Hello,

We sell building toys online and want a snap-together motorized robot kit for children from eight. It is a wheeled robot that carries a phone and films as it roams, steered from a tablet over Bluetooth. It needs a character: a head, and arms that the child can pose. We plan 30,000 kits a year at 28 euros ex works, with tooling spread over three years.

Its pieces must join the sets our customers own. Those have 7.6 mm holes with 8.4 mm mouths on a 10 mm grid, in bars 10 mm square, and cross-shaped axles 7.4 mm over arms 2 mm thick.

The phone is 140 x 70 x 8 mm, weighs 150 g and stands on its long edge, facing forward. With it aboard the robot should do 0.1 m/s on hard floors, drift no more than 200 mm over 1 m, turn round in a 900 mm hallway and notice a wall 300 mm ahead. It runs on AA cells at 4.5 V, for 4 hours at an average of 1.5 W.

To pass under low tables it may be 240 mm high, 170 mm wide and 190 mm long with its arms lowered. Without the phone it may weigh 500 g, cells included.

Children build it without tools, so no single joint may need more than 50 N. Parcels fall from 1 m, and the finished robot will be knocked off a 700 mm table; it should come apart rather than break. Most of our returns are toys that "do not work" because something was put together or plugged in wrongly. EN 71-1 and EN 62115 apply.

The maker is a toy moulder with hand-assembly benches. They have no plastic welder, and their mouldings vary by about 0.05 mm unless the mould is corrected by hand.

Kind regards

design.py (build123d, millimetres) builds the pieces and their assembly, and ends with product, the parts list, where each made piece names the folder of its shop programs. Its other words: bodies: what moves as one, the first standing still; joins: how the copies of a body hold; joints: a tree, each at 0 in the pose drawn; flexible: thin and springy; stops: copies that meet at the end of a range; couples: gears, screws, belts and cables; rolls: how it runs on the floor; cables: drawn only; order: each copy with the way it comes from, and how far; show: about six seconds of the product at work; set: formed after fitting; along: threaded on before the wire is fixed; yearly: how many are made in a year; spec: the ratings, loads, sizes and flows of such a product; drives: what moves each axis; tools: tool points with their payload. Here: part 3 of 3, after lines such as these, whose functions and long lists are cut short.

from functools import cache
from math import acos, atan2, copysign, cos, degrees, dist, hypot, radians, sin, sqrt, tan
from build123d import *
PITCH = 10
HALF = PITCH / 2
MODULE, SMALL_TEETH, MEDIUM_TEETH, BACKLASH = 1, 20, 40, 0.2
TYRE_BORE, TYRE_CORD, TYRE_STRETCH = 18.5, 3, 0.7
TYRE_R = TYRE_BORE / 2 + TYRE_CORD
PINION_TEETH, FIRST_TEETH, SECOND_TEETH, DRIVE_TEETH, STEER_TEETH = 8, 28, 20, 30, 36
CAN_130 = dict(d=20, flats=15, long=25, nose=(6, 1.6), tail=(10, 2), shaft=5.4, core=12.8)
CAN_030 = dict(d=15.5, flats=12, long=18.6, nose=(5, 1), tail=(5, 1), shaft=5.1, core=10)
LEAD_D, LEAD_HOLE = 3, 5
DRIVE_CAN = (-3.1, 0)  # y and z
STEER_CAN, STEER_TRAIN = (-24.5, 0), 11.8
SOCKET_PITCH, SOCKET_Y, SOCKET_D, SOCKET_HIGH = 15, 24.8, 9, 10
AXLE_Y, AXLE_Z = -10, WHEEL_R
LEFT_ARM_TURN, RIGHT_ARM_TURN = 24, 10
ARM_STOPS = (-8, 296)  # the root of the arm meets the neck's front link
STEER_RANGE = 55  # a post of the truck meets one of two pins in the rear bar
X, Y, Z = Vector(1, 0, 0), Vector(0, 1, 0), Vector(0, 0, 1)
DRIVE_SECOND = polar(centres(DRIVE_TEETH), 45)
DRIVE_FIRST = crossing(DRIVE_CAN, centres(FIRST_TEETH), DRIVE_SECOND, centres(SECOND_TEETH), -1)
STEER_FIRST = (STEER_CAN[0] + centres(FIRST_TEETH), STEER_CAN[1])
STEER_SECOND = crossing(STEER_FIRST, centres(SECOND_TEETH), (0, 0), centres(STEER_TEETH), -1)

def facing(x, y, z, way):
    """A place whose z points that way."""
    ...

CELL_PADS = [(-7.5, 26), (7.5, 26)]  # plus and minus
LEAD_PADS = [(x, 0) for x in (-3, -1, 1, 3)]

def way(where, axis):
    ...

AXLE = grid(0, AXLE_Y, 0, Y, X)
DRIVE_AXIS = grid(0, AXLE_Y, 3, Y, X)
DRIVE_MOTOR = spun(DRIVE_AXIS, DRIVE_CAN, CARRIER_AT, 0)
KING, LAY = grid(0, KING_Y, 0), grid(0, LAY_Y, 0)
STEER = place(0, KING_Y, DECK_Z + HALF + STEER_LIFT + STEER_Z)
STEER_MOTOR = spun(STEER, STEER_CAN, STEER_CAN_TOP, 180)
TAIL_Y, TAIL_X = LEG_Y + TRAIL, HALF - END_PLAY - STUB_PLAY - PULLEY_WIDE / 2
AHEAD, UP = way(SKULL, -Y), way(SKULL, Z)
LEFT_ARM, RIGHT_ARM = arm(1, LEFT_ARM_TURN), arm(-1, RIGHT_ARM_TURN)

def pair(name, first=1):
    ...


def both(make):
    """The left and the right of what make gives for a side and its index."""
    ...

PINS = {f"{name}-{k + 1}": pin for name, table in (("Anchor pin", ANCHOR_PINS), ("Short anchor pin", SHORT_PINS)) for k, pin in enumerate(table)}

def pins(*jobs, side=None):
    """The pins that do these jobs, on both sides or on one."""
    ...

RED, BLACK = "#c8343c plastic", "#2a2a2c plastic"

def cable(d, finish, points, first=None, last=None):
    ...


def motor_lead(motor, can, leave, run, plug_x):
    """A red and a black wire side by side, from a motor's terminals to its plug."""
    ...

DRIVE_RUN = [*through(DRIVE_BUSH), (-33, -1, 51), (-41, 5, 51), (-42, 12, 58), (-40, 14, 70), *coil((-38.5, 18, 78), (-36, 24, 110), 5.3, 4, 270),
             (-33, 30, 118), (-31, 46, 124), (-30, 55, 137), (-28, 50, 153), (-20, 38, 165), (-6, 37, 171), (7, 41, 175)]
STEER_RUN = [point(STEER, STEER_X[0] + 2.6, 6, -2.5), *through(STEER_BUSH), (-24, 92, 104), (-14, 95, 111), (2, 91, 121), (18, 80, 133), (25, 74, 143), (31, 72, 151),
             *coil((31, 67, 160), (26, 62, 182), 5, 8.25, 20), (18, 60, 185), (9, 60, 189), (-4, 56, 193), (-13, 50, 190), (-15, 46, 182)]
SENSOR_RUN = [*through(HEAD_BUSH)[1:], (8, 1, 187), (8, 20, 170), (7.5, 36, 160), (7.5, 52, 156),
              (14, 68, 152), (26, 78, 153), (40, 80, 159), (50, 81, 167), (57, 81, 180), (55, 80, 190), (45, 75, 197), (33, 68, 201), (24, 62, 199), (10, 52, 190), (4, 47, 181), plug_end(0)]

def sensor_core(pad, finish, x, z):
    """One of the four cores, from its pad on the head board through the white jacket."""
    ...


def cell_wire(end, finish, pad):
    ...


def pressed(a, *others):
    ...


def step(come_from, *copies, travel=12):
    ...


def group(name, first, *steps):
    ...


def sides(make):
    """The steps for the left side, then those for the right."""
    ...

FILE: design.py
joins = [
    *[[name, other, "press"] for name, pin in PINS.items() for other in pin[2:]],
    *pressed("Square frame B-1", "Dual rod 5 B-2", "Dual rod 5 B-3", "Drive case-1", "Rod 11-2"),
    *pressed("Rod 11-2", "Square frame B-2", *pair("Converter X")),
    *pressed("Drive case-1", "Dual rod 5 B-1", "Rod 11-1", "Rod 5-2", "Rounded rod 3 grey-6", "Gear pin-2"),
    *pressed("Drive cap-1", "Rod 11-1", "Rounded rod 3 grey-6"),
    ["Drive cap-1", "Drive case-1", "snap"],
    *pressed("Motor carrier-1", "Gear pin-1"),
    *pressed("Axle 100-1", *pair("Medium gear")),
    *pressed("Motor shaft-1", "Small gear-1", "Drive output gear-1"),
    *pressed("Motor shaft-2", "Small gear-2", "Steering output gear-1"),
    *pressed("Motor pinion-1", "Drive rotor-1"),
    *pressed("Motor pinion-2", "Steering rotor-1"),
    ["Capacitor-1", "Drive motor-1", "solder"],
    ["Capacitor-2", "Steering motor-1", "solder"],
    *pressed("Short frame-1", *pair("Converter Y white"), "Steering case-1"),
    *pressed("Steering case-1", *pair("Gear pin", 3)),
    *pressed("Axle 65-1", "Medium gear-3", "Small gear-3", "Small gear-4", "Small gear-5"),
    ["Joint pin-1", "Rounded rod 7 white-2", "snap"],
    *[j for pin in pair("Shaft pin") for j in pressed(pin, "Rounded rod 7 grey-3", "Medium gear-4")],
    *pressed("Short tube-3", *pair("Rounded rod 3 grey", 4)),
    *sides(lambda s, k: [*pressed(pair("Converter Y white", 3)[k], pair("Cross rod 3", 2)[k]), *pressed(pair("Shaft plug")[k], pair("Rounded rod 3 grey", 4)[k]),
                         *pressed(pair("Short tube")[k], pair("Dual rod 5 C")[k], pair("Rounded rod 3 grey", 4)[k]),
                         *pressed(pair("Tyre")[k], pair("Pulley")[k]), *pressed(pair("Tube")[k], pair("Rod 5 grey")[k], pair("Flat rod 7")[k]),
                         *pressed(pair("Two-to-one converter")[k], "Square frame A-1", "Rounded rod 3 white-2"),
                         [pair("Transducer")[k], "Head board-1", "solder"]]),
    *pressed("Rounded rod 7 grey-4", "Steering lid-1", "Box base-1"),
    *pressed("Box body-1", *pair("Rod 5 grey")),
    *[["Box body-1", name, "stake"] for name in (*pair("End contact"), *pair("Bridge contact"))],  # with a hot tip; the end contacts have their wires soldered on before
    ["Battery cover-1", "Box body-1", "snap"],
    *[[f"{kind} socket-1", "Main board-1", "solder"] for kind in ("Drive", "Steering", "Sensor")],
    *[[f"{kind} plug-1", f"{kind} socket-1", "press"] for kind in ("Drive", "Steering", "Sensor")],
    *pressed("Square frame A-1", *pair("Converter Y grey"), *pair("Converter Y grey", 3), *pair("Diagonal connector")),
    *pressed("Rear shell-1", "Rounded rod 3 white-2"),
]

order = [
    group("drive motor", ["Drive motor-1", "Drive rotor-1"], step(X, "Motor pinion-1"), step(Y, "Capacitor-1")),
    group("motor carrier", "Motor carrier-1", step(X, "Gear pin-1"), step(-X, "@drive motor", travel=15), step(X, "First gear-1")),
    group("drive cap", "Drive cap-1", step(-X, "Lead bush-1")),
    group("drive unit", "Drive case-1", step(-X, "Gear pin-2", travel=40), step(-X, "Drive output gear-1", travel=45), step(-X, "Second gear-1", travel=40),
          step(-X, "@motor carrier", travel=35), step(-X, "@drive cap", travel=30), step(-Z, "Dual rod 5 B-1"), step(Y, "Rounded rod 3 grey-6")),
    group("steering motor", ["Steering motor-1", "Steering rotor-1"], step(Z, "Motor pinion-2"), step(-X, "Capacitor-2")),
    group("steering unit", "Steering case-1", step(Z, *pair("Gear pin", 3), travel=16), step(Z, "Steering output gear-1", travel=30), step(Z, "Second gear-2"),
          step(Z, "@steering motor", travel=28), step(Z, "First gear-2"), step(Z, "Lead bush-2"), step(Z, "Steering lid-1", travel=20), step(Z, *pair("Screw"))),
    group("main board", "Main board-1", step(Z, "Drive socket-1", "Steering socket-1", "Sensor socket-1")),
    group("battery box", "Box body-1", step(-Z, *pair("End contact"), *pair("Bridge contact"), travel=16), step(-Z, "@main board", travel=20),
          {"put": ["Box base-1"], "path": [[0, 0.95, 0], [0, 0, -12]]}, step(-Z, *pair("Screw", 3), travel=16), step(Z, "Cell-1", "Cell-2", "Cell-3", travel=20),
          {"put": ["Battery cover-1"], "path": [[0, -6.2, 0], [0, 0, 12]]}),
    group("head board", "Head board-1", *sides(lambda s, k: [step(AHEAD, pair("Transducer")[k], pair("Transducer cone")[k])])),
    group("rear shell", "Rear shell-1", step(-AHEAD, "Lead bush-3")),
    group("head", "Face shell-1", step(-AHEAD, "@head board", travel=16), step(-AHEAD, "@rear shell"), step(-AHEAD, *pair("Screw", 5), travel=40)),
    group("head frame", "Square frame A-1", step(UP, "Rounded rod 3 white-2"), step(-UP, *pair("Two-to-one converter")), step(-UP, *pair("Converter Y grey"), *pair("Converter Y grey", 3)),
          step(UP, "@head"), step(-AHEAD, *pair("Diagonal connector")), *sides(lambda s, k: [step(X * s, *pins("neck top", side=s))]),
          step(X, "Rounded rod 7 grey-5"), step(X, "Flat rod 7-1"), step(-X, *pins("neck foot", side=1)), step(-X, "Rod 5 grey-1")),
    *sides(lambda s, k: [group(f"tail wheel {k + 1}", pair("Pulley")[k], {"put": [pair("Tyre")[k]], "from": list(X * s), "travel": 6}),
                         group(f"leg {k + 1}", pair("Dual rod 5 C")[k], step(X * -s, pair("Short tube")[k]), step(X * -s, pair("Rounded rod 3 grey", 4)[k], travel=15),
                               step(X * -s, pair("Shaft plug")[k]), step(X * -s, f"@tail wheel {k + 1}"))]),
    group("legs", "Short tube-3", step(X, "@leg 1"), step(-X, "@leg 2")),
    group("truck", "Rounded rod 7 grey-3", step(Z, *pair("Shaft pin"), travel=20), step(-Z, "Medium gear-4"), step(-Z, *pins("truck post")), step(-Z, *pair("Cross rod 3", 2)),
          *sides(lambda s, k: [step(-Z, pair("Converter Y white", 3)[k]), step(X * -s, *pins("arm stop", side=s), travel=9)]), step(Y, *pins("truck leg")), step(Y, "@legs", travel=25)),
    group("deck", "Short frame-1", step(-Z, *pair("Converter Y white")), step(Z, "@steering unit"), step(-Z, "Motor shaft-2", travel=30), step(-Z, "Small gear-2")),
    *sides(lambda s, k: [group(f"arm {k + 1}", ("Left arm-1", "Right arm-1")[k], step(X * s, pair("Tube")[k], travel=30), step(X * -s, *pins(("left hand", "right hand")[k])))]),
    group("rear bar", "Rod 11-2", step(-Y, *pair("Converter X")), step(Y, *pins("steering stop"))),
    group("keel", "Rod 5-1", step(Z, *pins("on the keel")), step(Z, "Rounded rod 3 grey-3"), step(Z, *pins("on the spacer")), step(Z, "Dual rod 5 B-2"),
          step(-Z, *pins("keel")), step(-Z, "Dual rod 5 B-3")),
    {"put": ["Square frame B-1"]},
    step(-X, "@keel", travel=20), step(-X, "@drive unit", travel=60),
    step(-X, *pins("low member", "rear member")), step(-X, "Square frame B-2"),
    step(-Y, "Rod 11-1"), step(-Y, *pins("upright", "front post")), step(-Y, *pair("Rounded rod 3 grey"), *pair("Dual rod 3")), step(Y, "@rear bar", travel=25),
    step(X, "Motor shaft-1", travel=30), step(X, "Small gear-1"), step(X, "Axle 100-1", travel=95), step(X, "Medium gear-1"), step(-X, "Spacer-1", travel=20), step(-X, "Medium gear-2", travel=20),
    step(Z, *pins("under the spine")), step(Z, "Rounded rod 7 white-2"),
    step(Y, "Small gear-3", travel=40), step(Y, "Small gear-4", travel=40), step(Z, "Axle 65-1", travel=65), step(Z, "Medium gear-3"),
    step(-Z, "Joint pin-1"), step(-Z, "@truck", travel=45), step(-Z, "Small gear-5"),
    step(Z, *pins("spine")), step(Z, "Rounded rod 7 white-1", "Rod 5-2"), step(Z, *pins("deck", "post seat")), step(Z, "Rounded rod 3 white-1"), step(Z, "@deck", travel=25),
    *sides(lambda s, k: [step(X * s, *pins("brace", "brace foot", side=s)), step(X * s, pair("Rounded rod 7 grey")[k])]),
    step(Z, *pins("post foot")), step(Z, "Cross rod 3-1"), step(Z, *pins("post top")), step(Z, "Rounded rod 7 grey-4"), step(Z, "@battery box"),
    step(X, "@head frame", travel=70), step(-X, "Rod 5 grey-2"), step(-X, *pins("neck foot", side=-1)), step(-X, "Rounded rod 7 grey-6"), step(-X, "Flat rod 7-2"),
    *sides(lambda s, k: [step(X * s, f"@arm {k + 1}", travel=20)]),
    step(Z, "Drive plug-1", "Steering plug-1", "Sensor plug-1", travel=16),
]

WHITE, GREY, LIGHT, DARK, PIN_RED = "#f3efe6 plastic", "#737a7e plastic", "#bfc2c4 plastic", "#151515 plastic", "#d3141e plastic"
SMOKED = "#241c1e clear"
POM = "acetal (POM)"


def moulded(folder, finish, material="ABS"):
    return {"folder": folder, "material": material, "finish": finish}


def hinge(name, moves, where, on="chassis", **more):
    return {"name": name, "type": "hinge", "on": on, "moves": moves, "at": list(where.position), "axis": list(way(where, Z)), **more}


def geared(follows, drive, ratio, *between):
    return {"follows": follows, "drive": drive, "ratio": -ratio, "between": list(between)}


def unit_joints(name, where, second, first, can, z):
    return [hinge(f"{name} {stage}", f"{name} {stage}", where * Pos(*at, z[k])) for k, (stage, at) in enumerate((("output", (0, 0)), ("second", second), ("first", first), ("rotor", can)))]


def unit_couples(name, n, output, output_teeth):
    return [geared(f"{name} second", f"{name} output", output_teeth / PINION_TEETH, f"Second gear-{n}", output),
            geared(f"{name} first", f"{name} second", SECOND_TEETH / PINION_TEETH, f"First gear-{n}", f"Second gear-{n}"),
            geared(f"{name} rotor", f"{name} first", FIRST_TEETH / PINION_TEETH, f"Motor pinion-{n}", f"First gear-{n}")]


KIT_RATIO = MEDIUM_TEETH / SMALL_TEETH
MOTOR_130 = "brushed DC motor size 130, knurled shaft, 4.5 V, 5000 rpm under load, 3.5 mN m stall, 0.7 A"
MOTOR_030 = "brushed DC motor size 030, knurled shaft, 4.5 V, 3200 rpm under load, 2.2 mN m stall, 0.3 A"
TRANSDUCER = "ultrasonic transducer 16 mm 40 kHz, open type"

product = {
    "name": "Snap-together toy robot, wheeled camera carrier",
    "yearly": 30000,
    "pieces": {
        "Anchor pin": moulded("anchor_pin", PIN_RED, POM),
        "Short anchor pin": moulded("short_anchor_pin", "#2447a8 plastic", POM),
        "Joint pin": {**moulded("joint_pin", PIN_RED, POM), "flexible": True},  # of this pin and the next only the split ends spring
        "Shaft plug": {**moulded("shaft_plug", PIN_RED, POM), "flexible": True},
        "Shaft pin": moulded("shaft_pin", PIN_RED, POM),
        "Tube": moulded("tube", DARK),
        "Short tube": moulded("short_tube", DARK),
        "Cross rod 3": moulded("cross_rod_3", WHITE),
        "Dual rod 3": moulded("dual_rod_3", WHITE),
        "Rounded rod 3 white": moulded("rounded_rod_3", WHITE),
        "Rounded rod 3 grey": moulded("rounded_rod_3", GREY),
        "Rod 5": moulded("rod_5", WHITE),
        "Rod 5 grey": moulded("rod_5", GREY),
        "Dual rod 5 B": moulded("dual_rod_5_b", GREY),
        "Dual rod 5 C": moulded("dual_rod_5_c", GREY),
        "Rounded rod 7 white": moulded("rounded_rod_7", WHITE),
        "Rounded rod 7 grey": moulded("rounded_rod_7", GREY),
        "Flat rod 7": moulded("flat_rod_7", GREY),
        "Rod 11": moulded("rod_11", WHITE),
        "Square frame A": moulded("square_frame_a", WHITE),
        "Square frame B": moulded("square_frame_b", WHITE),
        "Short frame": moulded("short_frame", WHITE),
        "Converter X": moulded("converter_x", WHITE),
        "Converter Y white": moulded("converter_y", WHITE),
        "Converter Y grey": moulded("converter_y", GREY),
        "Two-to-one converter": moulded("two_to_one_converter", WHITE),
        "Left arm": moulded("left_arm", WHITE),
        "Right arm": moulded("right_arm", WHITE),
        "Diagonal connector": moulded("diagonal_connector", GREY),
        "Axle 100": moulded("axle_100", DARK, POM),
        "Axle 65": moulded("axle_65", DARK, POM),
        "Spacer": moulded("spacer", DARK, POM),
        "Motor shaft": moulded("motor_shaft", WHITE, POM),
        "Small gear": moulded("small_gear", LIGHT, POM),
        "Medium gear": moulded("medium_gear", GREY, POM),
        "Pulley": moulded("pulley", GREY),
        "Tyre": {"bought": f"ORING {TYRE_BORE}x{TYRE_CORD}"},
        "Drive case": moulded("drive_case", "#8a9299 plastic"),
        "Drive cap": moulded("drive_cap", "clear", "PC"),
        "Motor carrier": moulded("motor_carrier", WHITE),
        "Steering case": moulded("steering_case", SMOKED, "PC"),
        "Steering lid": moulded("steering_lid", SMOKED, "PC"),
        "Motor pinion": moulded("motor_pinion", WHITE, "PA6"),
        "First gear": moulded("first_gear", WHITE, POM),
        "Second gear": moulded("second_gear", WHITE, "PA6"),
        "Drive output gear": moulded("drive_output_gear", WHITE, POM),
        "Steering output gear": moulded("steering_output_gear", "#f0a018 plastic", POM),
        "Gear pin": {"bought": "ground steel pin 1.5 x 12, knurled at one end", "finish": "steel", "material": "steel"},
        "Screw": {"bought": "TAPPING 2.2x9.5"},
        "Drive motor": {"bought": MOTOR_130, "finish": "zinc steel", "material": "steel", "grams": 11},
        "Drive rotor": {"bought": MOTOR_130, "finish": "steel", "material": "steel", "grams": 6},
        "Steering motor": {"bought": MOTOR_030, "finish": "zinc steel", "material": "steel", "grams": 7.5},
        "Steering rotor": {"bought": MOTOR_030, "finish": "steel", "material": "steel", "grams": 3.5},
        "Capacitor": {"bought": "ceramic suppression capacitor 100 nF 50 V", "finish": "#c8822a plastic", "material": "ceramic", "grams": 0.1},
        "Lead bush": {"bought": "rubber push-in strain relief grommet for a 5 mm hole, moulded on its lead", "finish": "black rubber", "material": "rubber"},
        "Box body": {**moulded("box_body", WHITE), "set": True},
        "Box base": moulded("box_base", "#3c3a3c plastic"),
        "Battery cover": moulded("battery_cover", SMOKED, "PC"),
        "End contact": {"folder": "end_contact", "material": "stainless spring steel 301", "finish": "nickel", "flexible": True},
        "Bridge contact": {"folder": "bridge_contact", "material": "stainless spring steel 301", "finish": "nickel", "flexible": True},

        "Cell": {"bought": "CELL AA", "grams": 23},
        "Main board": {"folder": "main_board", "material": "FR4", "finish": "green"},
        "Drive socket": {"bought": "upright 2-pole board socket, 7 mm with a flat, 2 A", "finish": DARK, "material": "PBT", "grams": 0.8},
        "Steering socket": {"bought": "upright 2-pole board socket, 7 mm with two keys, 2 A", "finish": DARK, "material": "PBT", "grams": 0.8},
        "Sensor socket": {"bought": "upright 4-pole board socket, 7 mm with a key, 1 A", "finish": DARK, "material": "PBT", "grams": 0.9},
        "Drive plug": {"bought": "moulded 2-pole plug, 7 mm with a flat, 2 A, on a coiled lead", "finish": "#dedbc8 plastic", "material": "PVC", "grams": 4},
        "Steering plug": {"bought": "moulded 2-pole plug, 7 mm with two keyways, 2 A, on a coiled lead", "finish": "#dedbc8 plastic", "material": "PVC", "grams": 4},
        "Sensor plug": {"bought": "moulded 4-pole plug, 7 mm with a keyway, 1 A, on a lead", "finish": "#dedbc8 plastic", "material": "PVC", "grams": 5},
        "Face shell": moulded("face_shell", WHITE),
        "Rear shell": moulded("rear_shell", WHITE),
        "Head board": {"folder": "head_board", "material": "FR4", "finish": "green"},
        "Transducer": {"bought": TRANSDUCER, "finish": "black paint", "material": "aluminium", "grams": 2},
        "Transducer cone": {"bought": TRANSDUCER, "finish": "aluminium", "material": "aluminium", "grams": 0.05},
    },
    "bodies": {
        "chassis": ["Square frame B-1"],
        "wheels": ["Axle 100-1", *pair("Medium gear"), "Spacer-1"],
        "drive output": ["Drive output gear-1", "Motor shaft-1", "Small gear-1"],
        "drive second": ["Second gear-1"],
        "drive first": ["First gear-1"],
        "drive rotor": ["Drive rotor-1", "Motor pinion-1"],
        "truck": ["Rounded rod 7 grey-3", "Medium gear-4", *pair("Shaft pin"), *pair("Cross rod 3", 2), *pair("Dual rod 5 C"), *pair("Converter Y white", 3),
                  *pair("Short tube"), "Short tube-3", *pair("Rounded rod 3 grey", 4), *pair("Shaft plug"), *pins("truck post", "truck leg", "arm stop")],
        "lay shaft": ["Axle 65-1", "Medium gear-3", "Small gear-3", "Small gear-4", "Small gear-5"],
        "steering output": ["Steering output gear-1", "Motor shaft-2", "Small gear-2"],
        "steering second": ["Second gear-2"],
        "steering first": ["First gear-2"],
        "steering rotor": ["Steering rotor-1", "Motor pinion-2"],
        "left tail wheel": ["Pulley-1", "Tyre-1"],
        "right tail wheel": ["Pulley-2", "Tyre-2"],
        "left arm": ["Left arm-1", *pins("left hand")],
        "right arm": ["Right arm-1", *pins("right hand")],
    },
    "joins": joins,
    "joints": [
        hinge("wheels", "wheels", AXLE),
        *unit_joints("drive", DRIVE_AXIS, DRIVE_SECOND, DRIVE_FIRST, DRIVE_CAN, (20, 11, 8, 0)),
        hinge("steering", "truck", KING * Pos(0, 0, 3 * PITCH), range=[-STEER_RANGE, STEER_RANGE]),
        hinge("lay shaft", "lay shaft", LAY * Pos(0, 0, 2.5 * PITCH)),
        *unit_joints("steering", STEER, STEER_SECOND, STEER_FIRST, STEER_CAN, (0, 6, 9, 0)),
        *both(lambda s, k: hinge(("left", "right")[k] + " tail wheel", ("left", "right")[k] + " tail wheel", facing(s * TAIL_X, TAIL_Y, TYRE_R, X), on="truck")),
        hinge("left shoulder", "left arm", LEFT_ARM, range=[stop - LEFT_ARM_TURN for stop in ARM_STOPS], holds_by=["Tube-1", "Left arm-1"]),
        hinge("right shoulder", "right arm", RIGHT_ARM, range=[stop - RIGHT_ARM_TURN for stop in ARM_STOPS], holds_by=["Tube-2", "Right arm-1"]),
    ],
    "stops": [
        *both(lambda s, k: {"joint": "steering", "at": -s * STEER_RANGE, "between": [pair("Cross rod 3", 2)[k], *pins("steering stop", side=s)]}),
        *[{"joint": f"{side} shoulder", "at": stop - turn, "between": [f"{side.title()} arm-1", rod]}
          for side, turn, rod in zip(("left", "right"), (LEFT_ARM_TURN, RIGHT_ARM_TURN), pair("Rounded rod 7 grey", 5)) for stop in ARM_STOPS],
    ],
    "couples": [
        geared("drive output", "wheels", KIT_RATIO, "Small gear-1", "Medium gear-1"),
        *unit_couples("drive", 1, "Drive output gear-1", DRIVE_TEETH),
        geared("lay shaft", "steering", KIT_RATIO, "Small gear-3", "Medium gear-4"),
        geared("steering output", "lay shaft", KIT_RATIO, "Small gear-2", "Medium gear-3"),
        *unit_couples("steering", 2, "Steering output gear-1", STEER_TEETH),
    ],
    # Peak is the stall torque through 65.6:1 and 157.5:1, less a tenth at each mesh; rated is a third of it, at two thirds of the free speed.
    "drives": [
        {"joint": "wheels", "by": ["Drive motor-1", "Drive rotor-1"], "rated": 0.05, "peak": 0.15, "speed": 457},
        {"joint": "steering", "by": ["Steering motor-1", "Steering rotor-1"], "rated": 0.06, "peak": 0.2, "speed": 120},
    ],
    "tools": [{"on": "Rod 11-1", "at": [0, -3 * PITCH, AXLE_Z + 3 * PITCH + HALF], "payload_kg": 0.15}],  # the phone stands on the front bar, between the uprights and the deck
    "rolls": {"along": [0, -1, 0], "driven_by": "wheels",
              "wheels": [["wheels", "Medium gear-1"], ["wheels", "Medium gear-2"], ["left tail wheel", "Tyre-1"], ["right tail wheel", "Tyre-2"]]},
    # Rails: VBAT 4.5 V, 1.5 A from three AA cells, through a resettable fuse and a reverse-polarity switch; 3.3 V, 10 mA for the controller;
    # a second 3.3 V, 60 mA for radio, head and lamp, which the controller switches off with the bridges after a minute idle (under 10 uA are left).
    # Drive motor, 0.7 A stalled: bridge A of the DRV8847, left socket, the coiled lead on the right side.
    # Steering motor, 0.3 A stalled: bridge B, right socket, the coiled lead behind the left shoulder.
    # Ultrasonic head, 3.3 V, 10 mA: trigger and echo lines of the controller, middle socket, the white four-core lead.
    # The vibration switch wakes the controller, which stops both motors when the radio link is lost. There is no brake, encoder or stop button.
    # The controller reads the motors' current at a shunt and cuts a stalled motor off. It finds straight ahead by timing the truck from stop to stop.
    "cables": [
        *motor_lead(DRIVE_MOTOR, CAN_130, (0.6, 0, 3.5), DRIVE_RUN, SOCKET_PITCH),
        *motor_lead(STEER_MOTOR, CAN_030, (-0.6, 0, 4.5), STEER_RUN, -SOCKET_PITCH),
        cable(LEAD_D, "#efedea plastic", SENSOR_RUN, last=-Z),
        *[sensor_core(*core) for core in zip(LEAD_PADS, ("#e0c030 plastic", "#30904a plastic", BLACK, RED), (-1, -1, 1, 1), (-1, 1, -1, 1))],
        cell_wire(1, RED, CELL_PADS[0]),
        cell_wire(-1, BLACK, CELL_PADS[1]),
    ],
    "order": order,
    "show": [
        {"move": {"wheels": 360}, "seconds": 1.5},
        {"move": {"steering": 45, "wheels": 540}, "seconds": 1},
        {"move": {"steering": -45, "wheels": 720}, "seconds": 1.2},
        {"move": {"steering": 0, "left shoulder": -20, "right shoulder": 25}, "seconds": 1},
        {"move": {"wheels": 0, "left shoulder": 0, "right shoulder": 0}, "seconds": 2.5},
    ],
    "spec": {"grams": 430, "volts": 4.5, "watts": 1.5, "run_hours": 4, "use": "toy"},
}
